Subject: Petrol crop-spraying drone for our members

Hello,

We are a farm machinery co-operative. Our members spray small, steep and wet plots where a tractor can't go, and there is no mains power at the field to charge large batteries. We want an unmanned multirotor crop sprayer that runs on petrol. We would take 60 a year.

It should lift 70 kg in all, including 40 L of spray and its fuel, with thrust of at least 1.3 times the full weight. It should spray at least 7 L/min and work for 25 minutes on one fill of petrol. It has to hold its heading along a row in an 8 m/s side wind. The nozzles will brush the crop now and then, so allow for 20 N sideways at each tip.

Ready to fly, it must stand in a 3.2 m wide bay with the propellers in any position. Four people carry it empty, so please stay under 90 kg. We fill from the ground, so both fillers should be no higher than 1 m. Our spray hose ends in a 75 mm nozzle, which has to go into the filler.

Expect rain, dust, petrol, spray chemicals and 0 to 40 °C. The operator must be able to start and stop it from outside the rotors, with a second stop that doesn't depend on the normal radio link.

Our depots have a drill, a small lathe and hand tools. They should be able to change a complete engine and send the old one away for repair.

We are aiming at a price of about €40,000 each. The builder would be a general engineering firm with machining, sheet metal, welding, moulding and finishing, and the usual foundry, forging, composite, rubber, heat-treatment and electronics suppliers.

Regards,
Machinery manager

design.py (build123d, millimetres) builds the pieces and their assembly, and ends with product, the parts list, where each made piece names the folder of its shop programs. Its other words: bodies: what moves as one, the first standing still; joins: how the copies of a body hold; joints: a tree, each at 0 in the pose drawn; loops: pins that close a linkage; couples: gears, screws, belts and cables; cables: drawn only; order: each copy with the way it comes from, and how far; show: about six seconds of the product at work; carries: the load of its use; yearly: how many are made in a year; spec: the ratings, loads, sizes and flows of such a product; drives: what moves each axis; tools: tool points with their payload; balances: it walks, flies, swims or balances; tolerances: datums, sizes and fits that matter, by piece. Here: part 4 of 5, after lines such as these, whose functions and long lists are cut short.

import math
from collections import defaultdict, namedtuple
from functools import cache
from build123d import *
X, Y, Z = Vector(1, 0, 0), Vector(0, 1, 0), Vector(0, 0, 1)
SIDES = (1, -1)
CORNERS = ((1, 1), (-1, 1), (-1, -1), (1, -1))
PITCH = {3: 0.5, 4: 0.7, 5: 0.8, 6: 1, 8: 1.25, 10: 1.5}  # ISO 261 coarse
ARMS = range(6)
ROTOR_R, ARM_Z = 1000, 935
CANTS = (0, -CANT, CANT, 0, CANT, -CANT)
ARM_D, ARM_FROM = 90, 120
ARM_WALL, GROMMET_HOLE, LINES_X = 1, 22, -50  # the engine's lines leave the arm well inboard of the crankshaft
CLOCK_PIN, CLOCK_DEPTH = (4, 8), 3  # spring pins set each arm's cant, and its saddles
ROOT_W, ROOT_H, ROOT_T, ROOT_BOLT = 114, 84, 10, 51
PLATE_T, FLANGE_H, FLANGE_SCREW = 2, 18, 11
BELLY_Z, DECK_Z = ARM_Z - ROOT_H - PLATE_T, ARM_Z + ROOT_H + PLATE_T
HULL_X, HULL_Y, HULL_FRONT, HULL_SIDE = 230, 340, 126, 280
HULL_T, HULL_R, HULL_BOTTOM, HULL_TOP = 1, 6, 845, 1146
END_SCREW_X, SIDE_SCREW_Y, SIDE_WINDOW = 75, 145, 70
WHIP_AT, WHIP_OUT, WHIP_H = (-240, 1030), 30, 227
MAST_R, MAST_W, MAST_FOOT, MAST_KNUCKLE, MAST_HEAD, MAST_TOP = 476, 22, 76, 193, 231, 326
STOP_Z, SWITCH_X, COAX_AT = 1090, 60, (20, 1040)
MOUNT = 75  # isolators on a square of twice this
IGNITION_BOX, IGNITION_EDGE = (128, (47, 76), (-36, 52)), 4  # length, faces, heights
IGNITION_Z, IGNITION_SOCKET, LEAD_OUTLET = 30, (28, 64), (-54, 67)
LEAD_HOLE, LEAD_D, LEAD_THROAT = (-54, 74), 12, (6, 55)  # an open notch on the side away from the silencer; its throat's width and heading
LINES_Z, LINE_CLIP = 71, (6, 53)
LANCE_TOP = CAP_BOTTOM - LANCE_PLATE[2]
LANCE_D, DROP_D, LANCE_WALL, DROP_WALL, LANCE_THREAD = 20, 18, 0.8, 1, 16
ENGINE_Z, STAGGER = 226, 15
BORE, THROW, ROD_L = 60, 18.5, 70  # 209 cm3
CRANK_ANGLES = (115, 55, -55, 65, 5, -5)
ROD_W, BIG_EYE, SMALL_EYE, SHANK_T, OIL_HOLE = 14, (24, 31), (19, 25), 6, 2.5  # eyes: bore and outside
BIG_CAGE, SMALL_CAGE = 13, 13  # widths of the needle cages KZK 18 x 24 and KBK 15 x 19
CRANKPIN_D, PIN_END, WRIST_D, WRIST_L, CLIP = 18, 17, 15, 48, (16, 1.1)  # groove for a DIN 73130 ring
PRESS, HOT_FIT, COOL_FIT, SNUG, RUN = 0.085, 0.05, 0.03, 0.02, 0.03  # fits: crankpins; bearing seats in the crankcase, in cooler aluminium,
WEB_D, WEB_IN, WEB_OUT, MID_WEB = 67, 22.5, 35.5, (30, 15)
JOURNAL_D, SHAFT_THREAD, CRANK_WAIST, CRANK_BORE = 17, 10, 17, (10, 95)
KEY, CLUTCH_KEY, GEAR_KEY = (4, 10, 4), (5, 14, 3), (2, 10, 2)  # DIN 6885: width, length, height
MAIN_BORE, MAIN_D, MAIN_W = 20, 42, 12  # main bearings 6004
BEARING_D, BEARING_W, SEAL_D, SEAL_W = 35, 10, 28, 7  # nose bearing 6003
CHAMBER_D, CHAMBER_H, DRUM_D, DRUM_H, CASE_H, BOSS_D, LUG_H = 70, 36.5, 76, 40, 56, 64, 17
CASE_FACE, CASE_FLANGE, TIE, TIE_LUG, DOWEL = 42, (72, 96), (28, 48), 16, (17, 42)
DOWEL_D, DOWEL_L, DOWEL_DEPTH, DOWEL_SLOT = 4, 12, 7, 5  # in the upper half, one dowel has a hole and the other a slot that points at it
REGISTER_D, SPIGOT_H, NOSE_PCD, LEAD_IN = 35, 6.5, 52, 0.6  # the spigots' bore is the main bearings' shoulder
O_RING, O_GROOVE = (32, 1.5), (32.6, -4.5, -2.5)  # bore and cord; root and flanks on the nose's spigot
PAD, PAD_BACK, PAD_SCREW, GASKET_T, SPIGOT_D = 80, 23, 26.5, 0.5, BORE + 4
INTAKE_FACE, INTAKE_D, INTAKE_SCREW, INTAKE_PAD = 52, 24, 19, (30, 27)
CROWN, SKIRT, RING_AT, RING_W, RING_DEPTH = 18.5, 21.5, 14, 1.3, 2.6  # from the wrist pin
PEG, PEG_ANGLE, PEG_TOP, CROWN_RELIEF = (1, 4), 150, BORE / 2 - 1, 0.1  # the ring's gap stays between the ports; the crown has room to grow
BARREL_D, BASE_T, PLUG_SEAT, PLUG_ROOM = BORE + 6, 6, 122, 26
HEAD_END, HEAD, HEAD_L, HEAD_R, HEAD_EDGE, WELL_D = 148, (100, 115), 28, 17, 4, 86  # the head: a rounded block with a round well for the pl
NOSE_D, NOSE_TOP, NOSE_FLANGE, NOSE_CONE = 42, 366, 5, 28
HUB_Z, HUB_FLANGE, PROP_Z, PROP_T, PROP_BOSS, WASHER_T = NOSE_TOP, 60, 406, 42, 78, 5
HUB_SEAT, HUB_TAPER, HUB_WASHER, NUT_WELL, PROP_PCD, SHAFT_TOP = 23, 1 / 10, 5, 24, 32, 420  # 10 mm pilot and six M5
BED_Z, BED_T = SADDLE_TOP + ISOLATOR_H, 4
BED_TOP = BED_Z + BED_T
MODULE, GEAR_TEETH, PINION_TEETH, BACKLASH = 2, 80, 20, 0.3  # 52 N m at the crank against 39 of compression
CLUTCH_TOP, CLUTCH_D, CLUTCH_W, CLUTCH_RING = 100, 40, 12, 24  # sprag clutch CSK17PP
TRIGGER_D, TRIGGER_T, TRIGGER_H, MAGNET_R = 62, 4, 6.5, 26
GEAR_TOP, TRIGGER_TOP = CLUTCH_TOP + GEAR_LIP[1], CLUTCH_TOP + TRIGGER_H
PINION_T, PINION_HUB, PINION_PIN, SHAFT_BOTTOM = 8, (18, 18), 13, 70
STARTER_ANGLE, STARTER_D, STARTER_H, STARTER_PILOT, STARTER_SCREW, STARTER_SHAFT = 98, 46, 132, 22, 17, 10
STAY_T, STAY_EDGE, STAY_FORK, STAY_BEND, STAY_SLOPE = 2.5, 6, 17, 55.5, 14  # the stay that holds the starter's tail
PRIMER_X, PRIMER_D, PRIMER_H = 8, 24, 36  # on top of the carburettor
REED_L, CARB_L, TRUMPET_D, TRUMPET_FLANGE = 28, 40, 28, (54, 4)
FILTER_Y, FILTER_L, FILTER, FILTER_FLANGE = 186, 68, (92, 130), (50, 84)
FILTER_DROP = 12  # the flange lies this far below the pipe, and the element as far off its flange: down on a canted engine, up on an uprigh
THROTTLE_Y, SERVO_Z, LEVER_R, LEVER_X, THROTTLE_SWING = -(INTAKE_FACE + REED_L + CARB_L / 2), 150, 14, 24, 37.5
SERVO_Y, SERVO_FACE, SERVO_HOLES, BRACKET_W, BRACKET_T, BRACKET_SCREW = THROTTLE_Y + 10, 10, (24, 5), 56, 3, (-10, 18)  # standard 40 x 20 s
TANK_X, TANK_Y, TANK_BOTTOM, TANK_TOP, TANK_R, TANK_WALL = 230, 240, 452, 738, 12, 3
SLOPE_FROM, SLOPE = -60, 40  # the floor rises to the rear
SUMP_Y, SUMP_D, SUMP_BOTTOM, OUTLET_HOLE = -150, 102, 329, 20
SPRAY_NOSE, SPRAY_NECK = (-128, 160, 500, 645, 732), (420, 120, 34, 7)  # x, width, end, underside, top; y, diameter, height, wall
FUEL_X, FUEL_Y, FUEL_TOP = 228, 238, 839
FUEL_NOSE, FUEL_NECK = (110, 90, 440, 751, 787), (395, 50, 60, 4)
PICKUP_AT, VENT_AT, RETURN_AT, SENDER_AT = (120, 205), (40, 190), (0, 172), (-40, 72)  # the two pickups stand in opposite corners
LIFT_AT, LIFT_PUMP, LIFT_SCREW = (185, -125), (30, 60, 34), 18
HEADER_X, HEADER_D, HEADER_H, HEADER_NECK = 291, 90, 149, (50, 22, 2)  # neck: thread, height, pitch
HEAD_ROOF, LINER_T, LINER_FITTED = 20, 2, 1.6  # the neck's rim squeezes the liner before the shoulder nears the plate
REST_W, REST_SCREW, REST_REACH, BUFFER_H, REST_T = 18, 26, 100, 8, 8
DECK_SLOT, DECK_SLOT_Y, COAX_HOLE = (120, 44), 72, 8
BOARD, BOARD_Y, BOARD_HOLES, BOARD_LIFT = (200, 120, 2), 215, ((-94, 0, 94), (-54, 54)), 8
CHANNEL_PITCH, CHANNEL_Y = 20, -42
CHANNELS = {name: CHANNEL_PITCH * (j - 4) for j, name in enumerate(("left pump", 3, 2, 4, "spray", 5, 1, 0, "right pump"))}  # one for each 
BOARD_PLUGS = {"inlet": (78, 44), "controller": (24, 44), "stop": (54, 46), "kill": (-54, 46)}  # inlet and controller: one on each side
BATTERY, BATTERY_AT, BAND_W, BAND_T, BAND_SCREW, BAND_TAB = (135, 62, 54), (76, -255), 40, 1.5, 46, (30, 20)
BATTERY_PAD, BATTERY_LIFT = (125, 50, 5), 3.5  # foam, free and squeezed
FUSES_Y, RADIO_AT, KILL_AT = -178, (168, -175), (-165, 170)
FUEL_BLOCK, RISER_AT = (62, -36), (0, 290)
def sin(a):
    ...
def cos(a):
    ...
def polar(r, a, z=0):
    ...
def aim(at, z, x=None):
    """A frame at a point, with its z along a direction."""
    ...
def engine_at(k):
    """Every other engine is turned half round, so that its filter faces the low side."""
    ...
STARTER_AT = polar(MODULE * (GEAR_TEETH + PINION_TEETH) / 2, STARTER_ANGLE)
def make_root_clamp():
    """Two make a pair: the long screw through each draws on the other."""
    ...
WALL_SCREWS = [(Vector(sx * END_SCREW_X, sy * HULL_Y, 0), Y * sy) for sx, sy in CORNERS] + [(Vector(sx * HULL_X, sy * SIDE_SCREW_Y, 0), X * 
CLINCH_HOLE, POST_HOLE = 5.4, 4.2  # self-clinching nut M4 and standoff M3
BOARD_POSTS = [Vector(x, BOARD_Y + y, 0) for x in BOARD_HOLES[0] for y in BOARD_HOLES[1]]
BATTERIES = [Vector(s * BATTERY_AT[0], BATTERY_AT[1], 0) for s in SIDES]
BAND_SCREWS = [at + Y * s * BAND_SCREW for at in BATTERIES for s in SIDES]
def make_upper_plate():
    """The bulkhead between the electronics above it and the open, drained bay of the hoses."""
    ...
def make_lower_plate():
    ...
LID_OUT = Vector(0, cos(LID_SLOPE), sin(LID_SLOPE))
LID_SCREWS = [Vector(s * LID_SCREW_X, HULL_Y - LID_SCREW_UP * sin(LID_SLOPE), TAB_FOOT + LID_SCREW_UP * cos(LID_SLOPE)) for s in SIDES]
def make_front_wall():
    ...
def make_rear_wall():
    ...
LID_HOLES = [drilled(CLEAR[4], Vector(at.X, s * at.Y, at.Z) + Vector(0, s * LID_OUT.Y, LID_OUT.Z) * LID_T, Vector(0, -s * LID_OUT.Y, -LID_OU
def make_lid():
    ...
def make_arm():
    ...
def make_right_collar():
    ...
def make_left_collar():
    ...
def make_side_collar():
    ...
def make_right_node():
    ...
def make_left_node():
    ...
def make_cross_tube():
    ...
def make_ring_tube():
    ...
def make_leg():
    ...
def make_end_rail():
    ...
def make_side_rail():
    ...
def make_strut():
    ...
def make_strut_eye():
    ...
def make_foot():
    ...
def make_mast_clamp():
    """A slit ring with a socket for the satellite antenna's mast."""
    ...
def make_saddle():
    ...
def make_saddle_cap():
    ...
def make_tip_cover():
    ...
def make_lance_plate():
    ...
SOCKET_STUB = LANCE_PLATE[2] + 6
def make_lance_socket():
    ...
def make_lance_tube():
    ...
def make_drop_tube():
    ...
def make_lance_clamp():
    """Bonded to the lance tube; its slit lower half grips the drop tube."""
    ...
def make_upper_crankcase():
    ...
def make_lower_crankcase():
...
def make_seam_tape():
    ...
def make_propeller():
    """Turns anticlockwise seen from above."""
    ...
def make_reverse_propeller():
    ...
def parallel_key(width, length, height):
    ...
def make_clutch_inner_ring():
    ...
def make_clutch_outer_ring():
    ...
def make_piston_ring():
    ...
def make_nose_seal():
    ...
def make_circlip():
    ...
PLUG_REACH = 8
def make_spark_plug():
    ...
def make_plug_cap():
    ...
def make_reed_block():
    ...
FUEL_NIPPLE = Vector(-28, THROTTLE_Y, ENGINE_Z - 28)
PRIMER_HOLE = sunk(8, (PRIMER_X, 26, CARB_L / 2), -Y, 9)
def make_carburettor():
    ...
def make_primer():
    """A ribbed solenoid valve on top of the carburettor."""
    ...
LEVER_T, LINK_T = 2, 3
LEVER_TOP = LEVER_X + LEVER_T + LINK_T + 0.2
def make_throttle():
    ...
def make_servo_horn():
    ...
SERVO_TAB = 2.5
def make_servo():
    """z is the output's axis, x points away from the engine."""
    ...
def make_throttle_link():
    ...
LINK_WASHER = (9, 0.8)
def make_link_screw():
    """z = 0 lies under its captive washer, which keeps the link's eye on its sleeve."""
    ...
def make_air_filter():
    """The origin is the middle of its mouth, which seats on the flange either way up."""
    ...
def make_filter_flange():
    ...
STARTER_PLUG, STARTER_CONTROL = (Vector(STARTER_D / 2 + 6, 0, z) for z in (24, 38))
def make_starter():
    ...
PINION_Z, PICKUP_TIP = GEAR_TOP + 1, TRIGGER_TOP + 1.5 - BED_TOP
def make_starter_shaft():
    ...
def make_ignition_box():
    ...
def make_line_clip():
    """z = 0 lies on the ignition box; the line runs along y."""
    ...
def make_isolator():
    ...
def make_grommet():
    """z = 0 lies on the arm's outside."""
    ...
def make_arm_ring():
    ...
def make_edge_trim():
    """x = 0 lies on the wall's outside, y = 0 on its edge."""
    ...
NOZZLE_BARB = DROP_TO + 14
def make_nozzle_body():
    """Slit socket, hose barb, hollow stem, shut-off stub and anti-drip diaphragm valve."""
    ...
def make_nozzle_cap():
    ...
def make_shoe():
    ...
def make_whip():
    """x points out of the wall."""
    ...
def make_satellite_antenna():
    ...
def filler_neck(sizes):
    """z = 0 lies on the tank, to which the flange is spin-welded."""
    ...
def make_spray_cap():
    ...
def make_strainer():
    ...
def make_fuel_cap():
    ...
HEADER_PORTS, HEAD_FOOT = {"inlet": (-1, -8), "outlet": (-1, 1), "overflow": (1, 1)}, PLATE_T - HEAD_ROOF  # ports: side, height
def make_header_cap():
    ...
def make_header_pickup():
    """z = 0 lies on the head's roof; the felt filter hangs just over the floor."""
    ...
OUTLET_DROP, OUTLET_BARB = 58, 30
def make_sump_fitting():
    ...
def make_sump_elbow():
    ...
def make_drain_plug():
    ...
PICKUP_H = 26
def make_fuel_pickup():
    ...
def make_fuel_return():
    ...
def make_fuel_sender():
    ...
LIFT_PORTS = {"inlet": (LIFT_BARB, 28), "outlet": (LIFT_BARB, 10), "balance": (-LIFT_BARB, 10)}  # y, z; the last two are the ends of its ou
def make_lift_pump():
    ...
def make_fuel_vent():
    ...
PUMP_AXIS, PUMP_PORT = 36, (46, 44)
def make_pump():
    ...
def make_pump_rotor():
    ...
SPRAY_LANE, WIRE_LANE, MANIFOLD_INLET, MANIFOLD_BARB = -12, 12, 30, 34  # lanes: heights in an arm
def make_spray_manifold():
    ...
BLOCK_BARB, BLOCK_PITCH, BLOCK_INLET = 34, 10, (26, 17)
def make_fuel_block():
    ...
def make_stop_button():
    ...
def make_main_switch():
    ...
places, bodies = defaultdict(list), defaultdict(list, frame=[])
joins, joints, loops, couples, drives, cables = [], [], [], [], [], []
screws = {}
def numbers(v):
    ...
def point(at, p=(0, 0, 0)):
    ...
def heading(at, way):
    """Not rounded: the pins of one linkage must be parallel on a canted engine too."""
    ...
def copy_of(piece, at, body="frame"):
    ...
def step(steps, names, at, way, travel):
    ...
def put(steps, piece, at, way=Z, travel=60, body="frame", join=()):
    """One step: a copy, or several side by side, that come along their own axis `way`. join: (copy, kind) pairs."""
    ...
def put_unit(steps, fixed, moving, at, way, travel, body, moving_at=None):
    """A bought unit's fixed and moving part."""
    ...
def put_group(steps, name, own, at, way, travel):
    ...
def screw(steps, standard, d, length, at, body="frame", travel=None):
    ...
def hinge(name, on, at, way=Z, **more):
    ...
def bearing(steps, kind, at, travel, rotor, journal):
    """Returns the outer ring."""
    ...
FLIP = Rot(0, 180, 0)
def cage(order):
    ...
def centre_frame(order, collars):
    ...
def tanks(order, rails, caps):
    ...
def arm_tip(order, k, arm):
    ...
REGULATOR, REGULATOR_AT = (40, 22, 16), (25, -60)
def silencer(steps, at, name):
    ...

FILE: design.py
def engine(order, k):
    n, at, angle = k + 1, engine_at(k), CRANK_ANGLES[k]
    rotor, centre, spun = f"rotor {n}", at * Pos(0, 0, ENGINE_Z), at * Rot(0, 0, angle)
    shaft = spun * Pos(0, 0, ENGINE_Z)
    hinge(rotor, "frame", centre, Z * (-1) ** k)
    banks = [(f"{n}{letter}", Rot(0, 0, 90 - 90 * s) * Pos(0, 0, s * STAGGER), s) for letter, s in zip("ab", SIDES)]
    wrist = THROW * cos(angle) + math.sqrt(ROD_L ** 2 - (THROW * sin(angle)) ** 2)
    swing = -math.degrees(math.asin(THROW * sin(angle) / ROD_L))

    # the crank is pressed up round its rods, with retaining compound on the pins
    steps, cranks = [], []
    web = put(steps, "Centre web", shaft, body=rotor)
    for (bank, side, s), half in zip(banks, ("Upper crank", "Lower crank")):
        end = shaft if s > 0 else shaft * FLIP
        pin = put(steps, "Crankpin", end * Pos(THROW, 0, -MID_WEB[1] / 2), travel=25, body=rotor, join=[(web, "press")])
        own, big_end = [], centre * side * Pos(polar(THROW, angle)) * Rot(0, 0, swing)
        put(own, "Rod", big_end, body=f"rod {bank}")
        put(own, "Big end bearing", big_end * Pos(0, 0, -BIG_CAGE / 2), travel=20, body=f"rod {bank}")
        put(own, "Small end bearing", big_end * Pos(ROD_L, 0, -SMALL_CAGE / 2), travel=20, body=f"rod {bank}")
        put_group(steps, f"rod {bank}", own, end, Z, 30)
        loops.append({"between": [f"rod {bank}", rotor], "at": point(big_end), "axis": heading(big_end, Z)})
        cranks.append(put(steps, half, end, travel=20, body=rotor, join=[(pin, "press")]))

    # each main bearing is pressed on by its inner ring; the case, at 150 C and with flange sealant on its joint, drops over it to the shoulder
    for half, end, journal in (("Lower", centre * FLIP, cranks[1]), ("Upper", centre, cranks[0])):
        outer, own = bearing(steps, "Main bearing", end * Pos(0, 0, CHAMBER_H), 170, rotor, journal), []
        case = put(own, f"{half} crankcase", end, join=[(outer, "press")])
        if half == "Lower":
            put(own, "Dowel", [centre * Pos(s * DOWEL[0], s * DOWEL[1], -DOWEL_L / 2) for s in SIDES], travel=15, join=[(case, "press")])
        put_group(steps, f"{half.lower()} case {n}", own, end, Z, 210)
    for piece, end in (("Tail sleeve", centre * FLIP * Pos(0, 0, CASE_H)), ("Nose", centre * Pos(0, 0, CASE_H))):
        own = []
        sleeve = put(own, piece, end)
        put(own, "Shaft seal", end * Pos(0, 0, SEAL_TOP - SEAL_W), -Z, 15, join=[(sleeve, "press")])
        if piece == "Nose":
            own.append({"put": [copy_of("Nose seal", end * Pos(0, 0, sum(O_GROOVE[1:]) / 2))], "in_place": "opened"})
        else:
            joins.append([sleeve, f"Lower crankcase-{n}", "press"])
        put_group(steps, f"{piece.lower()} {n}", own, end, Z, 160)
    joins.append([bearing(steps, "Bearing", end * Pos(0, 0, NOSE_H - 1 - BEARING_W), 75, rotor, cranks[0]), sleeve, "press"])  # by a plate over both rings, with retaining compound
    screw(steps, "ISO4762", 4, 12, [centre * Pos(polar(NOSE_PCD / 2, 45 + 90 * j, CASE_H + NOSE_FLANGE)) for j in range(4)], travel=30)
    ties = [at * Pos(sx * TIE[0], sy * TIE[1], 0) for sx, sy in CORNERS]
    put(steps, "Standoff", [tie * Pos(0, 0, BED_TOP) for tie in ties], -Z, 110)
    own, bed = [], at * Pos(0, 0, BED_TOP)
    plate = put(own, "Engine plate", at * Pos(0, 0, BED_Z))
    put(own, "Lead grommet", [at * Pos(0, 0, BED_Z) * notch for notch in LEAD_NOTCHES], travel=15, join=[(plate, "snap")])
    put(own, "Servo bracket", bed, travel=20)
    screw(own, "ISO7380", 4, 8, [bed * Pos(spot + Z * BRACKET_T) for spot in BRACKET_SCREWS])
    throttle_at, servo_at = (at * aim((0, THROTTLE_Y, z), X, -Y) for z in (ENGINE_Z, SERVO_Z))
    servo = put_unit(own, "Servo", "Servo horn", servo_at, Z, 40, f"servo {n}")
    screw(own, "ISO7380", 3, 6, [bed * aim(spot + X * SERVO_TAB, X) for spot in SERVO_SCREWS])
    sensor, sensor_at = [], bed * Pos(0, -MAGNET_R, 0)
    put(sensor, "Speed pickup", sensor_at)
    put(sensor, "Sensor nut", sensor_at, -Z, 20)
    put_group(own, f"sensor {n}", sensor, at, Z, 20)
    put_group(steps, f"bed {n}", own, at, -Z, 110)
    screw(steps, "ISO4762", 6, 130, [tie * Pos(0, 0, BED_Z) * FLIP for tie in ties])

    # pistons and cylinders
    for bank, side, s in banks:
        axis, piston = centre * side, f"piston {bank}"
        own, pin_at = [], axis * aim((wrist, 0, 0), X, Y)
        slug = put(own, "Piston", pin_at, body=piston)
        gap = pin_at * Rot(0, 0, PEG_ANGLE) * Pos(0, 0, RING_AT)
        put(own, "Ring peg", gap * aim((PEG_TOP - PEG[1], 0, RING_W / 2), X), travel=10, body=piston, join=[(slug, "press")])
        own.append({"put": [copy_of("Piston ring", gap * Pos(0, 0, 0.05), piston)], "in_place": "opened"})
        put_group(steps, piston, own, axis, X, 50)
        put(steps, "Wrist pin", axis * Pos(wrist, 0, -WRIST_L / 2), travel=50, body=piston)
        steps.append({"put": [copy_of("Circlip", axis * aim((wrist, 0, end * (CLIP_AT + 0.05)), Z * end, X), piston) for end in SIDES], "in_place": "opened"})
        joints.append({"name": piston, "type": "slide", "on": "frame", "moves": piston, "at": point(pin_at), "axis": heading(axis, X), "range": numbers((ROD_L - THROW - wrist, ROD_L + THROW - wrist))})
        hinge(f"rod {bank}", piston, axis * Pos(wrist, 0, 0))
        put(steps, "Base gasket", axis * aim((CASE_FACE, 0, 0), X, Y), travel=80)
        barrel = put(steps, "Cylinder", axis, X, 80)
        drives.append({"joint": piston, "by": [barrel, slug], "rated": 1610, "peak": 1900, "speed": 12700, "brake": False})  # the mean force of a firing stroke; the driven axis is the rotor, with 19 N m, 22 N m at peak, and 6,300 rpm at most
        screw(steps, "ISO4762", 5, 16, [axis * aim((BASE_X + BASE_T, sy * PAD_SCREW, sz * PAD_SCREW), X) for sy, sz in CORNERS], travel=120)
        seat = axis * aim((PLUG_SEAT, 0, 0), X, Y)
        plug = put(steps, "Spark plug", seat, travel=40)
        put(steps, "Plug cap", seat, travel=30, join=[(plug, "press")])  # a rubber boot and a spring ring on the plug's hexagon

    # intake and throttle
    intake = at * aim((0, -INTAKE_FACE, ENGINE_Z), -Y, X)
    put(steps, "Reed block", intake, travel=30)
    put_unit(steps, "Carburettor", "Throttle", intake * Pos(0, 0, REED_L), Z, 30, f"throttle {n}", throttle_at)
    put(steps, "Primer", intake * Pos(0, 0, REED_L) * aim(PRIMER_HOLE.at, Y), travel=15)
    put(steps, "Intake pipe", intake * Pos(0, 0, REED_L + CARB_L), travel=30)
    screw(steps, "ISO4762", 5, 80, [intake * Pos(0, s * INTAKE_SCREW, REED_L + CARB_L + TRUMPET_FLANGE[1]) for s in SIDES])
    filter_at = intake * Pos(0, 0, FILTER_Y - INTAKE_FACE)
    put_unit(steps, "Filter flange", "Air filter", filter_at, Z, 30, "frame", filter_at * Pos(0, -FILTER_DROP, 0) * Rot(0, 0, 0 if CANTS[k] else 180))
    put(steps, "Set screw", filter_at * aim((0, TRUMPET_D / 2 + 5, -7), Y), travel=10)
    link_at = at * aim((LEVER_X + LEVER_T + 0.1, THROTTLE_Y - LEVER_R, SERVO_Z), X, Z)
    put(steps, "Throttle link", link_at, travel=15, body=f"link {n}")
    for lever_at, body in ((servo_at, f"servo {n}"), (throttle_at, f"throttle {n}")):
        put(steps, "Link screw", lever_at * Pos(LEVER_R, 0, LEVER_TOP), travel=8, body=body)
    hinge(f"servo {n}", "frame", servo_at * Pos(0, 0, LEVER_X), range=[-THROTTLE_SWING, THROTTLE_SWING])
    hinge(f"link {n}", f"servo {n}", link_at)
    hinge(f"throttle {n}", "frame", throttle_at)
    loops.append({"between": [f"link {n}", f"throttle {n}"], "at": point(link_at, (ENGINE_Z - SERVO_Z, 0, 0)), "axis": heading(at, X)})
    drives.append({"joint": f"servo {n}", "by": servo, "rated": 1, "peak": 2, "speed": 750, "brake": False})

    # starter, gears and sprag clutch, which is turned over on the clockwise engines; the gears stand still once the engine runs
    starter, starter_at = f"starter {n}", bed * Pos(STARTER_AT)
    mesh = Rot(0, 0, STARTER_ANGLE + 180 + 180 / PINION_TEETH - (angle - STARTER_ANGLE) * GEAR_TEETH / PINION_TEETH)
    motor = put_unit(steps, "Starter", "Starter shaft", starter_at, Z, 40, starter, starter_at * mesh)
    screw(steps, "ISO4762", 4, 10, [starter_at * Pos(spot - Z * BED_T) * FLIP for spot in STARTER_SCREWS])
    put(steps, "Starter stay", at * Pos(0, 0, STAY_Z), travel=15)
    screw(steps, "ISO7380", 4, 10, [at * Pos(spot + Z * (STAY_Z + STAY_T)) for spot in STAY_SCREWS])
    pinion_at = at * Pos(STARTER_AT + Z * PINION_Z) * mesh
    pinion = put(steps, "Pinion", pinion_at, -Z, 30, starter)
    put(steps, "Cross pin", pinion_at * aim((-PINION_HUB[0] / 2, 0, -PINION_PIN), X), travel=25, body=starter, join=[(pinion, "press"), (motor[1], "press")])
    hinge(starter, "frame", starter_at, Z * (-1) ** k)
    drives.append({"joint": starter, "by": motor, "rated": 4, "peak": 13, "speed": 6900, "brake": False})
    for piece, end, stem in (("Key", shaft, UPPER_CRANK), ("Clutch key", shaft * FLIP, LOWER_CRANK)):
        put(steps, piece, end * Pos(stem.floor, 0, stem.key_at), X, 8, rotor)
    own, keyed, wheel = [], lambda z: spun * Pos(0, 0, z) * Rot(0, 0, 180), f"gear {n}"
    trigger = put(own, "Trigger wheel", keyed(TRIGGER_TOP), body=rotor)
    put(own, "Magnet", keyed(TRIGGER_TOP) * Pos(MAGNET_SEATS[k % 2] - Z * 3), travel=10, body=rotor, join=[(trigger, "glue")])
    put_group(steps, f"trigger {n}", own, at, -Z, 40)
    own, clutch_at = [], keyed(CLUTCH_TOP - CLUTCH_W)
    gear = put(own, "Crank gear", keyed(GEAR_TOP), body=wheel)
    rings = [copy_of("Clutch outer ring", clutch_at, wheel), copy_of("Clutch inner ring", clutch_at, rotor)]
    step(own, rings, clutch_at, -Z, 20)
    joins.extend([[rings[0], gear, "press"], [rings[1], cranks[1], "press"]])
    put(own, "Gear key", clutch_at * Pos(GEAR_KEY_FLOOR, 0, CLUTCH_W / 2), travel=20, body=wheel, join=[(rings[0], "glue")])  # with retaining compound
    put_group(steps, wheel, own, at, -Z, 35)
    hinge(wheel, "frame", clutch_at * Pos(0, 0, CLUTCH_W / 2), Z * (-1) ** k)
    couples.append({"follows": wheel, "drive": starter, "ratio": -PINION_TEETH / GEAR_TEETH, "between": [gear, pinion]})
    put(steps, "Hub washer", clutch_at * FLIP, travel=25, body=rotor)
    put(steps, "Shaft nut", clutch_at * FLIP * Pos(0, 0, HUB_WASHER), travel=15, body=rotor)  # 40 N m
    put(steps, "Hub", spun * Pos(0, 0, HUB_Z), body=rotor, join=[(cranks[0], "press")])
    put(steps, "Hub washer", spun * Pos(0, 0, HUB_Z + HUB_SEAT), travel=35, body=rotor)
    put(steps, "Shaft nut", spun * Pos(0, 0, HUB_Z + HUB_SEAT + HUB_WASHER), travel=30, body=rotor)  # 70 N m, which draws the hub onto its taper

    put_group(order, f"engine {n}", steps, at, Z, 60)
    put(order, "Lock nut M6", [at * Pos(sx * MOUNT, sy * MOUNT, BED_TOP) for sx, sy in CORNERS], travel=15)
    for bank, side, _ in banks:
        silencer(order, centre * side, f"silencer {bank}")


def propeller(order, k):
    at, rotor = engine_at(k) * Rot(0, 0, CRANK_ANGLES[k]) * Pos(0, 0, PROP_Z), f"rotor {k + 1}"
    put(order, "Reverse propeller" if k % 2 else "Propeller", at, travel=30, body=rotor)
    put(order, "Propeller washer", at * Pos(0, 0, PROP_T), travel=15, body=rotor)
    screw(order, "ISO10642", 5, 60, [at * Pos(spot + Z * (PROP_T + WASHER_T)) for spot in PROP_SCREWS], rotor)


def enclosure(order, deck):
    top = Pos(0, 0, DECK_Z)
    for piece, at in (("Flight controller", (0, 0)), ("Fuse block", (0, FUSES_Y)), ("Radio", RADIO_AT), ("Satellite receiver", (-RADIO_AT[0], RADIO_AT[1])), ("Kill receiver", KILL_AT)):
        put(order, piece, top * Pos(*at, 0), join=[(deck, "glue")])  # on foam tape that can be peeled
    put(order, "Deck seal", top, join=[(deck, "glue")])
    put(order, "Battery pad", [top * Pos(at) for at in BATTERIES], join=[(deck, "glue")])
    put(order, "Battery", [top * Pos(at + Z * BATTERY_LIFT) for at in BATTERIES])
    put(order, "Battery band", [top * Pos(at) for at in BATTERIES], travel=70)
    screw(order, "ISO7380", 4, 6, [top * Pos(at + Z * BAND_T) for at in BAND_SCREWS])
    put(order, "Engine board", top * Pos(0, BOARD_Y, BOARD_LIFT))
    screw(order, "ISO7380", 3, 6, [top * Pos(at + Z * (BOARD_LIFT + BOARD[2])) for at in BOARD_POSTS])
    for piece, turn in (("Front wall", Rot(0, 0, 180)), ("Rear wall", Rot(0, 0, 0))):
        own = []
        sheet = put(own, piece, turn)
        put(own, "Clinch nut", [turn * aim(at - LID_OUT * HULL_T, -LID_OUT) for at in LID_SCREWS], travel=10, join=[(sheet, "press")])
        put(own, "Edge trim", [turn * Rot(0, 0, 180) * Pos(s * HULL_X + HULL_T * (s < 0), -SIDE_WINDOW, HULL_BOTTOM) for s in SIDES], Y, 12, join=[(sheet, "glue")])
        if piece == "Front wall":
            for s in SIDES:
                at = Pos(s * HULL_X, *WHIP_AT) * Rot(0, 0, 90 - 90 * s)
                put(own, "Whip antenna", at, X, 15)
                put(own, "Antenna nut", at * aim((-HULL_T, 0, 0), -X, Y), travel=12)
        else:
            for s in SIDES:
                put(own, "Coax grommet", aim((s * (HULL_X - HULL_T), *COAX_AT), X * s), travel=10, join=[(sheet, "snap")])
            for switch, x in (("Stop button", 0), ("Main switch", SWITCH_X)):
                at = aim((x, HULL_Y, STOP_Z), Y)
                put(own, switch, at, travel=40)
                put(own, "Button nut", at * Pos(0, 0, -HULL_T) * FLIP, travel=35)
        put_group(order, piece.lower(), own, Location(), Z, 260)
    for at, out in WALL_SCREWS:
        screw(order, "ISO7380", 4, 6, [aim(at + Z * z, out) for z in (BELLY_Z + PLATE_T + FLANGE_SCREW, DECK_Z + FLANGE_SCREW)])
    for turn in (0, 180):
        put(order, "Seam tape", Rot(0, 0, turn), -X, 15, join=[("Front wall-1", "glue"), ("Rear wall-1", "glue")])
    own = []
    lid = put(own, "Lid", Location())
    put(own, "Lid seal", [Rot(0, 0, turn) for turn in (0, 180)], -Z, 20, join=[(lid, "glue")])
    put_group(order, "lid", own, Location(), Z, 70)
    for hole in LID_HOLES:
        screw(order, "ISO7380", 4, 8, aim(hole.at, -hole.along))


def built():
    order = []
    collars, rails = cage(order)
    arms, deck, caps = centre_frame(order, collars)
    tanks(order, rails, caps)
    for k in ARMS:
        arm_tip(order, k, arms[k])
        engine(order, k)
    enclosure(order, deck)
    for k in ARMS:
        propeller(order, k)
    return order

# ---------------------------------------------------------------- cables and hoses

def cable(d, finish, corners):
    """A line through corners, each turned at a little over three diameters."""
    corners = [Vector(c) for c in corners]
    ways = [(b - a).normalized() for a, b in zip(corners, corners[1:])]
    through = [(corners[0], ways[0])]
    for corner, before, after in zip(corners[1:], ways, ways[1:]):
        reach = max(3.3 * d * math.tan(math.acos(max(-1, min(1, before.dot(after)))) / 2), d)
        through += [(corner - before * reach, before), (corner + after * reach, after)]
    cables.append({"d": d, "finish": finish, "through": [["frame", numbers(p), numbers(way)] for p, way in [*through, (corners[-1], ways[-1])]]})


WIRE, BRAID, HOSE, FUEL = "black rubber", "aluminium", "clear", "#d8c878 plastic"
BOARD_TOP = DECK_Z + BOARD_LIFT + BOARD[2]
FUSE_OUT = (FUSES_Y + 17, DECK_Z + 28)


def from_board(channel, way, z, aside=0):
    """From a channel's plug, through its way in the rear cable entry, down to a height."""
    d, x, y = REAR_WAYS[way]
    plug, up = (CHANNELS[channel] + aside, BOARD_Y + CHANNEL_Y), BOARD_TOP + 10 + 4 * d
    return [(*plug, BOARD_TOP), (*plug, up), (x, DECK_SLOT_Y + y, up), (x, DECK_SLOT_Y + y, z)]


def arm_lines(k):
    at, out = engine_at(k), (-1) ** k
    tip = lambda *corners: [point(at, c) for c in corners]
    lane = lambda y, z, start: tip((out * (start - ROTOR_R), y, z), (out * (LINES_X - 90), y, z))
    rise = lambda x, y, low, high: tip((out * LINES_X + x, y, low), (out * LINES_X + x, y, high))
    clipped = lambda s: tip(*((s * LINE_CLIP[0], s * (LINE_CLIP[1] + y), LINES_Z) for y in (-15, 15)))
    box_top, floor = IGNITION_BOX[2][1], BELLY_Z + PLATE_T
    cable(8, HOSE, [polar(MANIFOLD_BARB, 60 * k, ARM_Z + SPRAY_LANE), *tip((0, 0, SPRAY_LANE), (0, 0, NOZZLE_BARB))])
    s = 1 if k in (5, 0, 1) else -1
    barb = Vector(s * FUEL_BLOCK[0], FUEL_BLOCK[1], 0) + polar(BLOCK_PITCH * ((k + 1) % 3 - 1), 60 * s)
    cable(5, FUEL, [barb + Z * (floor + BLOCK_BARB), barb + Z * (ARM_Z + 2), *lane(-14, 2, 104), *rise(-3.6, -3.5, WIRE_LANE, LINES_Z), *clipped(-1), *tip((FUEL_NIPPLE.X, FUEL_NIPPLE.Y, LINES_Z), FUEL_NIPPLE)])
    x = FUSE_WAYS[k]
    cable(7, WIRE, [(x, *FUSE_OUT), (x, -DECK_SLOT_Y, FUSE_OUT[1]), (x, -DECK_SLOT_Y, DECK_Z - 34), *lane(14, WIRE_LANE, 96), *rise(0, 4.3, WIRE_LANE, LINES_Z), *clipped(1),
                    *tip((42, STARTER_AT.Y, LINES_Z), (42, STARTER_AT.Y, BED_TOP + STARTER_PLUG.Z), STARTER_AT + STARTER_PLUG + Z * BED_TOP)])
    low, level, (back, face) = box_top + 6, box_top + 12, (REGULATOR_AT[1] + s * REGULATOR[1] / 2 for s in SIDES)
    cable(6, WIRE, [*from_board(k, k, DECK_Z - 26), *lane(0, WIRE_LANE + 8, 92), *rise(4, -2.7, WIRE_LANE + 8, level), *tip((14, back, level))])
    x, y = IGNITION_SOCKET
    cable(4, WIRE, tip((x, back, low), (x, y - 7, low)))
    cable(4, WIRE, tip((REGULATOR_AT[0] - REGULATOR[0] / 2, -y, low), (7 - x, -y, low)))
    cable(3, WIRE, tip((38, back, low), (38, STARTER_AT.Y + 16, low), (38, STARTER_AT.Y + 16, BED_TOP + STARTER_CONTROL.Z), (28, STARTER_AT.Y, BED_TOP + STARTER_CONTROL.Z), STARTER_AT + STARTER_CONTROL + Z * BED_TOP))
    riser = lambda x, z: [(x, face, level), (x, face - 17, level), (x, face - 17, z)]
    cable(3, WIRE, tip(*riser(34, SERVO_Z + 24), (-8, face - 17, SERVO_Z + 24), (-8, face - 17, SERVO_Z + 10)))
    cable(3, WIRE, tip(*riser(38, SERVO_Z), (42, -MAGNET_R, SERVO_Z), (0, -MAGNET_R, SERVO_Z), (0, -MAGNET_R, BED_TOP + 18)))
    z = ENGINE_Z + PRIMER_HOLE.at.Y + 13
    cable(3, WIRE, tip(*riser(42, z), (PRIMER_X + PRIMER_D / 2 + 6, THROTTLE_Y, z), (PRIMER_X + PRIMER_D / 2, THROTTLE_Y, z)))
    for s in SIDES:
        outlet, notch, end = (-s * LEAD_OUTLET[0], -s * LEAD_OUTLET[1]), (-s * LEAD_HOLE[0], -s * LEAD_HOLE[1]), s * (PLUG_SEAT + 30)
        axis = ENGINE_Z + s * STAGGER
        under = axis - HEAD[1] / 2 - 14
        cable(5, BRAID, tip((*outlet, box_top + 10), (*outlet, box_top + 17), (*notch, box_top + 36), (*notch, BED_TOP + 20), (s * 66, -s * 16, under), (end, 0, under), (end, 0, axis - 16)))


def fuel_lines():
    floor, barbs = BELLY_Z + PLATE_T, FUEL_TOP + PICKUP_H
    x, y = VENT_AT
    cable(5, FUEL, [(x, y + 18, barbs), (x, RISER_AT[1] + 16, barbs), (x, RISER_AT[1] + 16, TANK_TOP)])
    _, x, y = REAR_WAYS["level"]
    cable(3, WIRE, [(*SENDER_AT, barbs + 6), (*SENDER_AT, barbs + 30), (x, DECK_SLOT_Y + y, DECK_Z - 20), (x, DECK_SLOT_Y + y, DECK_Z + 14), (-28, 42, DECK_Z + 14), (-28, 27, DECK_Z + 14)])
    lift = lambda s, port, on=0: (s * LIFT_AT[0], LIFT_AT[1] + LIFT_PORTS[port][0] + on, floor + LIFT_PORTS[port][1])
    gap, high = (ROOT_W / 2 + SIDE_WINDOW) / 2, floor + LIFT_PORTS["inlet"][1]
    x, y = PICKUP_AT
    cable(5, FUEL, [lift(1, "inlet"), lift(1, "inlet", 160), (x, y - 55, high), (x, y - 30, barbs), (x, y - 18, barbs)])
    cable(5, FUEL, [lift(-1, "inlet"), lift(-1, "inlet", 18), (-x - 28, lift(-1, "inlet", 18)[1], high), (-x - 28, 95 - y, high), (-x, 30 - y, barbs), (-x, 18 - y, barbs)])
    cable(5, FUEL, [lift(1, "balance"), lift(1, "balance", -62), lift(-1, "balance", -62), lift(-1, "balance")])
    for s, channel in zip(SIDES, ("right pump", "left pump")):
        def from_header(port):
            side, z = HEADER_PORTS[port]
            return [(s * x, side * y, BELLY_Z + HEAD_ROOF + z) for x, y in ((HEADER_X, 50), (HEADER_X, 72), (HEADER_X - 20, 92), (HULL_X + 22, gap), (LIFT_AT[0], gap))]
        cable(5, FUEL, [*from_header("inlet"), lift(s, "outlet")])
        inlet, out = Vector(s * FUEL_BLOCK[0], FUEL_BLOCK[1], floor + BLOCK_INLET[1]), polar(1, -90 + 60 * s)
        cable(5, FUEL, [*from_header("outlet"), inlet + out * 104, inlet + out * BLOCK_INLET[0]])
        cable(5, FUEL, [*from_header("overflow"), (s * 50, RETURN_AT[1], barbs), (s * 18, RETURN_AT[1], barbs)])
        x, y = s * LIFT_AT[0], LIFT_AT[1]
        cable(3, WIRE, [*from_board(channel, channel, DECK_Z - 16), (s * 60, -35, DECK_Z - 16), (s * 156, -90, DECK_Z - 16), (x, y, DECK_Z - 16), (x, y, floor + LIFT_PUMP[2])])


def centre_lines():
    floor, low = BELLY_Z + PLATE_T, SUMP_BOTTOM - OUTLET_DROP
    pump = lambda *corners: [point(PUMP_AT, c) for c in corners]
    x, y = PUMP_PORT
    cable(12, HOSE, [(0, SUMP_Y + OUTLET_BARB, low), (0, -60, low), *pump((x, y + 110, PUMP_AXIS), (x, y, PUMP_AXIS))])
    rise = pump((x, -y, PUMP_AXIS), (x, -(RISER_AT[1] - point(PUMP_AT, (0, 0, PUMP_AXIS))[1]) / cos(SLOPE), PUMP_AXIS))
    cable(12, HOSE, [*rise, (0, RISER_AT[1], floor + MANIFOLD_INLET), (0, MANIFOLD_BARB, floor + MANIFOLD_INLET)])
    y = FRONT_WAYS["spray"][2] - DECK_SLOT_Y
    cable(6, WIRE, [*pump((-24, -26, PUMP_AXIS), (-24, -90, PUMP_AXIS)), (-24, RISER_AT[1], 630), (-24, RISER_AT[1], 930), (0, 170, DECK_Z - 40), (0, y, DECK_Z - 40), (0, y, FUSE_OUT[1]), (0, *FUSE_OUT)])
    cable(4, WIRE, [*from_board("spray", "spray", 945, -2), (0, 120, 945), (0, 170, 945), (-34, RISER_AT[1], 900), (-34, RISER_AT[1], 630), *pump((-34, -90, PUMP_AXIS), (-34, -26, PUMP_AXIS))])
    cable(4, WIRE, [*from_board("spray", "flow", floor + 50, 2), (4, 21, floor + 50)])
    for s in SIDES:
        y, z = COAX_AT
        cable(3, WIRE, [(s * 8 - RADIO_AT[0], RADIO_AT[1] + 25, DECK_Z + 10), (s * 8 - RADIO_AT[0], -120, DECK_Z + 10), (s * 190, y, z + 30 * (s > 0)), (s * 214, y, z), (s * (HULL_X + 30), y, z),
                        (s * (HULL_X + 50), 0, ARM_Z + ARM_D / 2 + 3), (s * (MAST_R - 36), 0, ARM_Z + ARM_D / 2 + 3), (s * (MAST_R - 36), 0, ARM_Z + MAST_FOOT + 10), (s * (MAST_R - 7), 0, ARM_Z + MAST_FOOT + 10)])
    y, z = WHIP_AT
    cable(3, WIRE, [(RADIO_AT[0] + 20, RADIO_AT[1] - 25, z), (RADIO_AT[0] + 20, y, z), (HULL_X - 8, y, z)])
    cable(3, WIRE, [(KILL_AT[0], KILL_AT[1] - 18, z), (KILL_AT[0], 120, z), (22 - HULL_X, 50, z + 30), (22 - HULL_X, y, z + 30), (22 - HULL_X, y, z), (8 - HULL_X, y, z)])
    level = DECK_Z + 12
    onto_board = lambda name, up, s=1: [(s * BOARD_PLUGS[name][0], BOARD_Y + BOARD_PLUGS[name][1], BOARD_TOP + z) for z in (up, 0)]
    cable(4, WIRE, [(KILL_AT[0], KILL_AT[1] + 18, level), (KILL_AT[0], KILL_AT[1] + 40, level), (-120, BOARD_Y + 30, BOARD_TOP + 44), *onto_board("kill", 44)])
    cable(4, WIRE, [(0, HULL_Y - 30, STOP_Z), (0, HULL_Y - 55, STOP_Z), *onto_board("stop", STOP_Z - BOARD_TOP)])
    cable(4, WIRE, [(SWITCH_X, HULL_Y - 30, STOP_Z), (SWITCH_X, HULL_Y - 45, STOP_Z), (SWITCH_X, BOARD_Y + 40, STOP_Z + 16), (SWITCH_X - 8, FUSES_Y, STOP_Z + 16), (SWITCH_X - 8, FUSES_Y, DECK_Z + 36)])
    for s in SIDES:
        x, y = s * (BATTERY_AT[0] + 40), BATTERY_AT[1] + BATTERY[1] / 2
        cable(8, WIRE, [(x, y, level + 8), (x, FUSES_Y - 6, level + 8), (s * 60, FUSES_Y - 6, level + 8)])
        cable(6, WIRE, [(s * 60, FUSES_Y + 8, level), (s * 92, FUSES_Y + 8, level), (s * 92, 100, level), (s * 92, 150, BOARD_TOP + 36), *onto_board("inlet", 36, s)])
        cable(6, WIRE, [(s * 24, 0, DECK_Z + 18), (s * 24, 0, BOARD_TOP + 48), *onto_board("controller", 48, s)])
        cable(4, WIRE, [(s * 36, 0, level - 7), (s * 150, 0, level - 7), (s * (RADIO_AT[0] - 24), -110, level - 2), (s * (RADIO_AT[0] - 24), RADIO_AT[1] + 25, level - 2)])


order = built()
for k in ARMS:
    arm_lines(k)
fuel_lines()
centre_lines()


def copies(piece, shape):
    return [at * shape for at in places[piece]]


if __name__ == "__main__":
    assembly = Compound(children=[
        *copies("Side collar", make_side_collar()),  # Side collar
        *copies("Side rail", make_side_rail()),  # Side rail
        *copies("Ring tube", make_ring_tube()),  # Ring tube
        *copies("Right collar", make_right_collar()),  # Right collar
        *copies("Right node", make_right_node()),  # Right node
        *copies("Leg", make_leg()),  # Leg
        *copies("Left collar", make_left_collar()),  # Left collar
        *copies("Left node", make_left_node()),  # Left node
        *copies("Foot", make_foot()),  # Foot
        *copies("Lock nut M5", nut_shape(5, 8, 4.7, 6.2)),  # Lock nut M5
        *copies("Shoe", make_shoe()),  # Shoe
        *copies("Cross tube", make_cross_tube()),  # Cross tube
        *copies("End rail", make_end_rail()),  # End rail
        *copies("Arm", make_arm()),  # Arm
        *copies("Arm ring", make_arm_ring()),  # Arm ring
        *copies("Mast clamp", make_mast_clamp()),  # Mast clamp
        *copies("Lock nut M4", nut_shape(4, 7, 3.2, 5)),  # Lock nut M4
        *copies("Satellite antenna", make_satellite_antenna()),  # Satellite antenna
        *copies("Lower plate", make_lower_plate()),  # Lower plate
        *copies("Slot edging", make_slot_edging()),  # Slot edging
        *copies("Clinch nut", round_part([(CLINCH_HOLE / 2, -0.9), (CLINCH_HOLE / 2, 0), (3.95, 0), (3.95, 2)], [(2, -0.9), (2, 2)])),  # Clinch nut
        *copies("Spray manifold", make_spray_manifold()),  # Spray manifold
        *copies("Fuel block", make_fuel_block()),  # Fuel block
        *copies("Lift pump", make_lift_pump()),  # Lift pump
        *copies("Tank pad", make_tank_pad()),  # Tank pad
        *copies("Tank beam", make_tank_beam()),  # Tank beam
        *copies("Header cap", make_header_cap()),  # Header cap
        *copies("Root clamp", make_root_clamp()),  # Root clamp
        *copies("Upper plate", make_upper_plate()),  # Upper plate
        *copies("Front cable entry", cable_entry(FRONT_WAYS)),  # Front cable entry
        *copies("Rear cable entry", cable_entry(REAR_WAYS)),  # Rear cable entry
        *copies("Clocking pin", round_part(pin_profile(CLOCK_PIN[0] + SNUG, CLOCK_PIN[1]), [(1.2, 0), (1.2, CLOCK_PIN[1])])),  # Clocking pin
        *copies("Board post", ring(3, POST_HOLE, PLATE_T + BOARD_LIFT)),  # Board post
        *copies("Strut", make_strut()),  # Strut
        *copies("Strut eye", make_strut_eye()),  # Strut eye
        *copies("Header pickup", make_header_pickup()),  # Header pickup
        *copies("Header seal", ring(HEADER_NECK[0] - 15, HEADER_NECK[0] - 0.5, LINER_T)),  # Header seal
        *copies("Header tank", make_header_tank()),  # Header tank
        *copies("Fuel tank", make_fuel_tank()),  # Fuel tank
        *copies("Fuel pickup", make_fuel_pickup()),  # Fuel pickup
        *copies("Fuel vent", make_fuel_vent()),  # Fuel vent
        *copies("Fuel return", make_fuel_return()),  # Fuel return
        *copies("Fuel sender", make_fuel_sender()),  # Fuel sender
        *copies("Fuel neck", filler_neck(FUEL_NECK)),  # Fuel neck
        *copies("Fuel cap", make_fuel_cap()),  # Fuel cap
        *copies("Spray tank", make_spray_tank()),  # Spray tank
        *copies("Spray neck", filler_neck(SPRAY_NECK)),  # Spray neck
        *copies("Strainer", make_strainer()),  # Strainer
        *copies("Spray cap", make_spray_cap()),  # Spray cap
        *copies("Drain plug", make_drain_plug()),  # Drain plug
        *copies("Sump fitting", make_sump_fitting()),  # Sump fitting
        *copies("Sump elbow", make_sump_elbow()),  # Sump elbow
        *copies("Tank strap", make_tank_strap()),  # Tank strap
        *copies("Pump", make_pump()),  # Pump
        *copies("Pump rotor", make_pump_rotor()),  # Pump rotor
        *copies("Tank rest", make_tank_rest()),  # Tank rest
        *copies("Buffer", round_part([(2.5, -16), (2.5, 0), (8, 0), (8, BUFFER_H - 1), (7, BUFFER_H)])),  # Buffer
        *copies("Rest cap", make_rest_cap()),  # Rest cap
        *copies("Grommet", make_grommet()),  # Grommet
        *copies("Saddle", make_saddle()),  # Saddle
        *copies("Saddle cap", make_saddle_cap()),  # Saddle cap
        *copies("Tip cover", make_tip_cover()),  # Tip cover
        *copies("Ignition box", make_ignition_box()),  # Ignition box
        *copies("Line clip", make_line_clip()),  # Line clip
        *copies("Isolator", make_isolator()),  # Isolator
        *copies("Lance plate", make_lance_plate()),  # Lance plate
        *copies("Lance socket", make_lance_socket()),  # Lance socket
        *copies("Lance nut", nut_shape(LANCE_THREAD, 20, 4)),  # Lance nut
        *copies("Lance tube", make_lance_tube()),  # Lance tube
        *copies("Lance clamp", make_lance_clamp()),  # Lance clamp
        *copies("Drop tube", make_drop_tube()),  # Drop tube
        *copies("Nozzle body", make_nozzle_body()),  # Nozzle body
        *copies("Nozzle cap", make_nozzle_cap()),  # Nozzle cap
        *copies("Centre web", make_centre_web()),  # Centre web
        *copies("Crankpin", make_crankpin()),  # Crankpin
        *copies("Rod", make_rod()),  # Rod
        *copies("Big end bearing", ring(CRANKPIN_D + RUN, BIG_EYE[0], BIG_CAGE)),  # Big end bearing
        *copies("Small end bearing", ring(WRIST_D + RUN, SMALL_EYE[0], SMALL_CAGE)),  # Small end bearing
        *copies("Upper crank", make_upper_crank()),  # Upper crank
        *copies("Lower crank", make_lower_crank()),  # Lower crank
        *copies("Lower crankcase", make_lower_crankcase()),  # Lower crankcase
        *copies("Main bearing outer ring", ring(27.3, MAIN_D, MAIN_W)),  # Main bearing outer ring
        *copies("Main bearing inner ring", ring(MAIN_BORE, 27.2, MAIN_W)),  # Main bearing inner ring
        *copies("Bearing outer ring", ring(22.9, BEARING_D, BEARING_W)),  # Bearing outer ring
        *copies("Bearing inner ring", ring(JOURNAL_D, 22.8, BEARING_W)),  # Bearing inner ring
        *copies("Dowel", round_part(pin_profile(DOWEL_D, DOWEL_L))),  # Dowel
        *copies("Upper crankcase", make_upper_crankcase()),  # Upper crankcase
        *copies("Tail sleeve", make_tail_sleeve()),  # Tail sleeve
        *copies("Shaft seal", ring(2 * LAND_R, SEAL_D, SEAL_W)),  # Shaft seal
        *copies("Nose", make_nose()),  # Nose
        *copies("Nose seal", make_nose_seal()),  # Nose seal
        *copies("Standoff", make_standoff()),  # Standoff
        *copies("Engine plate", make_engine_plate()),  # Engine plate
        *copies("Lead grommet", make_lead_grommet()),  # Lead grommet
        *copies("Servo bracket", make_servo_bracket()),  # Servo bracket
        *copies("Servo", make_servo()),  # Servo
        *copies("Servo horn", make_servo_horn()),  # Servo horn
        *copies("Speed pickup", round_part([(4, PICKUP_TIP), (4, 8), (5.5, 8), (5.5, 13), (2.5, 18)])),  # Speed pickup
        *copies("Sensor nut", nut_shape(8, 13, 4)),  # Sensor nut
        *copies("Piston", make_piston()),  # Piston
        *copies("Ring peg", ring(0.6, PEG[0] + 0.01, PEG[1])),  # Ring peg
        *copies("Piston ring", make_piston_ring()),  # Piston ring
        *copies("Wrist pin", ring(10, WRIST_D, WRIST_L)),  # Wrist pin
        *copies("Circlip", make_circlip()),  # Circlip
        *copies("Base gasket", make_base_gasket()),  # Base gasket
        *copies("Cylinder", make_cylinder()),  # Cylinder
        *copies("Spark plug", make_spark_plug()),  # Spark plug
        *copies("Plug cap", make_plug_cap()),  # Plug cap
        *copies("Reed block", make_reed_block()),  # Reed block
        *copies("Carburettor", make_carburettor()),  # Carburettor
        *copies("Throttle", make_throttle()),  # Throttle
        *copies("Primer", make_primer()),  # Primer
        *copies("Intake pipe", make_intake_pipe()),  # Intake pipe
        *copies("Filter flange", make_filter_flange()),  # Filter flange
        *copies("Air filter", make_air_filter()),  # Air filter
        *copies("Set screw", round_part([(1.4, -5), (2, -4.4), (2, 0)])),  # Set screw
        *copies("Throttle link", make_throttle_link()),  # Throttle link
        *copies("Link screw", make_link_screw()),  # Link screw
        *copies("Starter", make_starter()),  # Starter
        *copies("Starter shaft", make_starter_shaft()),  # Starter shaft
        *copies("Starter stay", make_starter_stay()),  # Starter stay
        *copies("Pinion", make_pinion()),  # Pinion
        *copies("Cross pin", round_part(pin_profile(3 + RUN, PINION_HUB[0]))),  # Cross pin
        *copies("Key", parallel_key(*KEY)),  # Key
        *copies("Clutch key", parallel_key(*CLUTCH_KEY)),  # Clutch key
        *copies("Gear key", parallel_key(*GEAR_KEY)),  # Gear key
        *copies("Trigger wheel", make_trigger_wheel()),  # Trigger wheel
        *copies("Clutch outer ring", make_clutch_outer_ring()),  # Clutch outer ring
        *copies("Clutch inner ring", make_clutch_inner_ring()),  # Clutch inner ring
        *copies("Crank gear", make_crank_gear()),  # Crank gear
        *copies("Magnet", round_part([(3, 0), (3, 3)])),  # Magnet
        *copies("Shaft nut", nut_shape(SHAFT_THREAD, 16, 8, 10)),  # Shaft nut
        *copies("Hub", make_hub()),  # Hub
        *copies("Hub washer", make_hub_washer()),  # Hub washer
        *copies("Lock nut M6", nut_shape(6, 10, 5.2, 7)),  # Lock nut M6
        *copies("Silencer can", make_silencer_can()),  # Silencer can
        *copies("Silencer header", make_silencer_header()),  # Silencer header
        *copies("Silencer outlet", make_silencer_outlet()),  # Silencer outlet
        *copies("Silencer end", make_silencer_end()),  # Silencer end
        *copies("Exhaust gasket", make_exhaust_gasket()),  # Exhaust gasket
        *copies("Flight controller", box_part(72, 54, 18)),  # Flight controller
        *copies("Fuse block", box_part(120, 34, 36)),  # Fuse block
        *copies("Radio", box_part(70, 50, 22)),  # Radio
        *copies("Satellite receiver", box_part(70, 50, 18)),  # Satellite receiver
        *copies("Regulator", box_part(*REGULATOR)),  # Regulator
        *copies("Kill receiver", box_part(50, 36, 16)),  # Kill receiver
        *copies("Deck seal", make_deck_seal()),  # Deck seal
        *copies("Battery pad", make_battery_pad()),  # Battery pad
        *copies("Battery", box_part(*BATTERY, 4)),  # Battery
        *copies("Battery band", make_battery_band()),  # Battery band
        *copies("Engine board", make_engine_board()),  # Engine board
        *copies("Front wall", make_front_wall()),  # Front wall
        *copies("Whip antenna", make_whip()),  # Whip antenna
        *copies("Antenna nut", nut_shape(6, 10, 3.2)),  # Antenna nut
        *copies("Edge trim", make_edge_trim()),  # Edge trim
        *copies("Rear wall", make_rear_wall()),  # Rear wall
        *copies("Coax grommet", grommet(COAX_HOLE, 4, HULL_T)),  # Coax grommet
        *copies("Stop button", make_stop_button()),  # Stop button
        *copies("Button nut", nut_shape(16, 20, 4)),  # Button nut
        *copies("Main switch", make_main_switch()),  # Main switch
        *copies("Lid", make_lid()),  # Lid
        *copies("Lid seal", make_lid_seal()),  # Lid seal
        *copies("Seam tape", make_seam_tape()),  # Seam tape
        *copies("Propeller", make_propeller()),  # Propeller
        *copies("Propeller washer", make_propeller_washer()),  # Propeller washer
        *copies("Reverse propeller", make_reverse_propeller()),  # Reverse propeller
        *copies("Screw M5x50", screw_shape("ISO4762", 5, 50)),  # Screw M5x50
        *copies("Screw M5x25", screw_shape("ISO4762", 5, 25)),  # Screw M5x25
        *copies("Screw M4x25", screw_shape("ISO4762", 4, 25)),  # Screw M4x25
        *copies("Button screw M5x10", screw_shape("ISO7380", 5, 10)),  # Button screw M5x10
        *copies("Button screw M5x12", screw_shape("ISO7380", 5, 12)),  # Button screw M5x12
        *copies("Button screw M4x8", screw_shape("ISO7380", 4, 8)),  # Button screw M4x8
        *copies("Screw M5x12", screw_shape("ISO4762", 5, 12)),  # Screw M5x12
        *copies("Screw M5x100", screw_shape("ISO4762", 5, 100)),  # Screw M5x100
        *copies("Screw M8x25", screw_shape("ISO4762", 8, 25)),  # Screw M8x25
        *copies("Screw M4x8", screw_shape("ISO4762", 4, 8)),  # Screw M4x8
        *copies("Button screw M5x8", screw_shape("ISO7380", 5, 8)),  # Button screw M5x8
        *copies("Screw M5x30", screw_shape("ISO4762", 5, 30)),  # Screw M5x30
        *copies("Button screw M4x10", screw_shape("ISO7380", 4, 10)),  # Button screw M4x10
        *copies("Screw M4x20", screw_shape("ISO4762", 4, 20)),  # Screw M4x20
        *copies("Screw M4x12", screw_shape("ISO4762", 4, 12)),  # Screw M4x12
        *copies("Button screw M3x6", screw_shape("ISO7380", 3, 6)),  # Button screw M3x6
        *copies("Screw M6x130", screw_shape("ISO4762", 6, 130)),  # Screw M6x130
        *copies("Screw M5x16", screw_shape("ISO4762", 5, 16)),  # Screw M5x16
        *copies("Screw M5x80", screw_shape("ISO4762", 5, 80)),  # Screw M5x80
        *copies("Screw M4x10", screw_shape("ISO4762", 4, 10)),  # Screw M4x10
        *copies("Screw M5x20", screw_shape("ISO4762", 5, 20)),  # Screw M5x20
        *copies("Button screw M4x6", screw_shape("ISO7380", 4, 6)),  # Button screw M4x6
        *copies("Countersunk screw M5x60", screw_shape("ISO10642", 5, 60)),  # Countersunk screw M5x60
    ])

BLACK, WHITE = "#232120 paint", "#ece8e0 plastic"
MADE = {  # material, finish
    ("aluminium 6061-T6", BLACK): ["Root clamp", "Arm", "Cross tube", "Ring tube", "Leg", "End rail", "Side rail", "Strut", "Strut eye", "Foot", "Saddle", "Saddle cap", "Lance socket", "Drop tube", "Tank rest", "Rest cap", "Mast clamp", "Propeller washer"],
    ("aluminium 7075-T6", BLACK): ["Lance plate", "Lance tube"],
    ("aluminium 5052-H32", BLACK): ["Upper plate", "Lower plate", "Front wall", "Rear wall", "Tip cover", "Tank beam", "Battery band"],
    ("aluminium A356", BLACK): ["Right collar", "Left collar", "Side collar", "Right node", "Left node"],  # all castings are treated to T6
    ("aluminium 6061-T6", "aluminium"): ["Upper crankcase", "Lower crankcase", "Nose", "Tail sleeve", "Standoff", "Intake pipe", "Piston", "Silencer header", "Silencer can", "Silencer outlet"],
    ("aluminium 7075-T6", "aluminium"): ["Engine plate", "Crank gear", "Trigger wheel", "Hub"],
    ("aluminium 5052-H32", "aluminium"): ["Silencer end", "Servo bracket", "Starter stay"],
    ("aluminium 5052-H32", "#77736a paint"): ["Tank strap"],
    ("aluminium A356", "aluminium"): ["Cylinder"],  # its bore is ground, plated with nickel and silicon carbide, and honed
    ("alloy steel 42CrMo4", "steel"): ["Upper crank", "Lower crank", "Centre web", "Hub washer"],  # from bar toughened to 1,100 MPa
    ("case-hardening steel 16MnCr5", "steel"): ["Crankpin", "Rod"],
    ("alloy steel 42CrMo4", "blackened steel"): ["Pinion"],
    ("HDPE", WHITE): ["Spray tank", "Fuel tank", "Header tank"],
    ("ASA", "white plastic"): ["Lid"],
    ("PA12", "black plastic"): ["Lance clamp"],
    ("foam", "black rubber"): ["Tank pad", "Battery pad"],  # closed-cell NBR
    ("card", "card"): ["Base gasket"],  # oil-proof fibre gasket paper
    ("copper", "copper"): ["Exhaust gasket"],  # soft sheet
    ("FR4", "green plastic"): ["Engine board"],
}


def thread(male, d, pitch, start, end):
    return {"male": male, "d": d, "pitch": pitch, "from": numbers(start), "to": numbers(end)}


def upright(male, d, pitch, z0, z1, at=(0, 0)):
    return thread(male, d, pitch, (*at, z0), (*at, z1))


def taps(holes):
    return [thread(False, h.d, h.pitch, h.at, h.at + h.along * h.depth) for h in holes if h.kind == "tap"]

THREADS = {
    "Lance socket": [upright(True, LANCE_THREAD, 1, LANCE_TOP + 2, LANCE_TOP + SOCKET_STUB)],
    "Cylinder": taps(CYLINDER_HOLES),
    "Engine plate": taps(BED_HOLES),
    "Header tank": [upright(True, HEADER_NECK[0], HEADER_NECK[2], 7, HEADER_NECK[1] - 4)],
}


def unit(name, finish, material, grams, *threads, **more):
    return {"bought": name, "finish": finish, "material": material, "grams": grams, **({"threads": list(threads)} if threads else {}), **more}


PLASTIC, ALLOY, STEEL = ("black plastic", "PA6-GF30"), ("aluminium", "aluminium 6061-T6"), ("steel", "bearing steel 100Cr6")
CARB, SERVO, STARTER, FILTER_NAME, PUMP = ("diaphragm carburettor, 24 mm bore, with fuel pump and a throttle spring that shuts it", "digital servo 7.4 V, 2 N m, 250:1 metal gears, sealed", "brushless starter motor 22 V 600 W with 12:1 planetary gearbox, 13 N m peak, 1,150 rpm, and its drive",
                                           "oval air filter with alloy flange and O-ring, 28 mm", "brushless motor 22 V 120 W with its drive and diaphragm pump head, 8 L/min at 4 bar")
MAIN_BEARING, CLUTCH = "deep groove ball bearing 6004 C4, 20 x 42 x 12, open, stabilised to 200 C", "sprag clutch ball bearing CSK17PP, 17 x 40 x 12, 30 N m, 60 N m peak, overruns to 7,350 rpm"
LEVER_THREAD = upright(False, 3, 0.5, LEVER_X, LEVER_TOP, (LEVER_R, 0))
BOUGHT = {
    # A2-70, and A2-80 for cylinders and propellers, with black oxide on all but the lid's size. Each screw in a tapped hole has threadlocker; those that clamp a tube get 2.5 N m.
    **{name: {"bought": f"{standard} M{d}x{length}", "material": "stainless steel 304", "finish": "stainless steel" if name == "Button screw M4x8" else "blackened steel"} for name, (standard, d, length) in screws.items()},
    **{f"Lock nut M{d}": {"bought": f"ISO10511 M{d}", "material": "stainless steel 304", "finish": "blackened steel"} for d in (4, 5, 6)},
    "Shaft nut": unit("all-metal lock nut ISO 7042 M10, class 10", "zinc steel", "steel C45", 11, upright(False, SHAFT_THREAD, PITCH[SHAFT_THREAD], 0, 10)),
    "Link screw": unit("button screw M3 x 6 with a captive 9 mm washer", "stainless steel", "stainless steel 304", 0.9, upright(True, 3, 0.5, 0, LINK_WASHER[1] - 6)),
    "Set screw": {"bought": "ISO4026 M4x5", "material": "stainless steel 304"},
    "Sensor nut": {"bought": "ISO4035 M8x1"},
    "Antenna nut": {"bought": "ISO4035 M6x0.75"},
    "Lance nut": unit("thin nut M16 x 1", "#232120 paint", "aluminium 6061-T6", 2, upright(False, LANCE_THREAD, 1, 0, 4)),
    "Button nut": unit("panel nut M16 x 1", "black plastic", "PA6", 2, upright(False, 16, 1, 0, 4)),
    "Clinch nut": {"bought": "CLINCH M4"},
    "Dowel": {"bought": "ISO2338 4x12"},
    "Ring peg": unit("slotted spring pin ISO 8752 1 x 4", "steel", "spring steel", 0.02),
    "Cross pin": unit("grooved pin ISO 8740 3 x 18", "steel", "stainless steel 304", 1),
    "Clocking pin": unit("slotted spring pin ISO 8752 4 x 8", "stainless steel", "stainless steel 304", 0.5),
    "Magnet": {"bought": "MAGNET 6x3"},  # samarium-cobalt, good to 250 C
    "Nose seal": {"bought": "ORING 32x1.5", "material": "rubber FKM"},
    "Bearing inner ring": {"bought": "BEARING 6003"},  # sealed, with C4 play for the shrink fit
    "Bearing outer ring": {"bought": "BEARING 6003"},
    "Main bearing outer ring": unit(MAIN_BEARING, *STEEL, 47),
    "Main bearing inner ring": unit(MAIN_BEARING, *STEEL, 22),
    "Clutch outer ring": unit(CLUTCH, *STEEL, 50),
    "Clutch inner ring": unit(CLUTCH, *STEEL, 20),
    "Big end bearing": unit("crankpin needle bearing cage KZK 18 x 24 x 13, silver plated", *STEEL, 13),
    "Small end bearing": unit("piston pin needle bearing cage KBK 15 x 19 x 13", *STEEL, 7),
    "Wrist pin": unit("hardened and ground piston pin 15 x 48", *STEEL, 37),
    "Circlip": unit("piston pin circlip DIN 73130, 15 x 1", "steel", "spring steel", 0.3, flexible=True),
    "Piston ring": unit("unplated ductile iron piston ring 60 x 1.2, notched for a peg", "blackened steel", "ductile iron", 3.7, flexible=True),
    "Shaft seal": unit("lip seal 20 x 28 x 7, FKM", "black rubber", "rubber FKM", 5),
    "Key": unit("parallel key DIN 6885 A 4 x 4 x 10", "steel", "steel C45", 1.1),
    "Clutch key": unit("parallel key DIN 6885-3 A 5 x 3 x 14", "steel", "steel C45", 1.5),
    "Gear key": unit("parallel key DIN 6885 A 2 x 2 x 10", "steel", "steel C45", 0.3),
    "Propeller": unit("carbon propeller 34 x 10, anticlockwise", "#2a2826 plastic", "carbon fibre", 300),
    "Reverse propeller": unit("carbon propeller 34 x 10, clockwise", "#2a2826 plastic", "carbon fibre", 300),
    "Spark plug": unit("spark plug CM-6, M10 x 1", "white ceramic", "ceramic", 14, upright(True, 10, 1, 0, -PLUG_REACH)),
    "Plug cap": unit("screened spark plug cap", *ALLOY, 15),
    "Reed block": unit("reed valve block 24 mm, with heat spacer, pulse channel and its two gaskets", "aluminium", "PPS-GF40", 45),
    "Carburettor": unit(CARB, *ALLOY, 130, thread(False, 8, 1, PRIMER_HOLE.at, PRIMER_HOLE.at - Y * PRIMER_HOLE.depth)),
    "Primer": unit("cold-start primer solenoid valve 7.4 V 0.5 A, M8 x 1", *PLASTIC, 35, upright(True, 8, 1, 0, -6)),
    "Throttle": unit(CARB, "steel", "stainless steel 304", 12, LEVER_THREAD),
    "Servo": unit(SERVO, *PLASTIC, 58),
    "Servo horn": unit(SERVO, *ALLOY, 4, LEVER_THREAD),
    "Throttle link": unit("pushrod with two nylon ball eyes, 76 mm", *PLASTIC, 2),
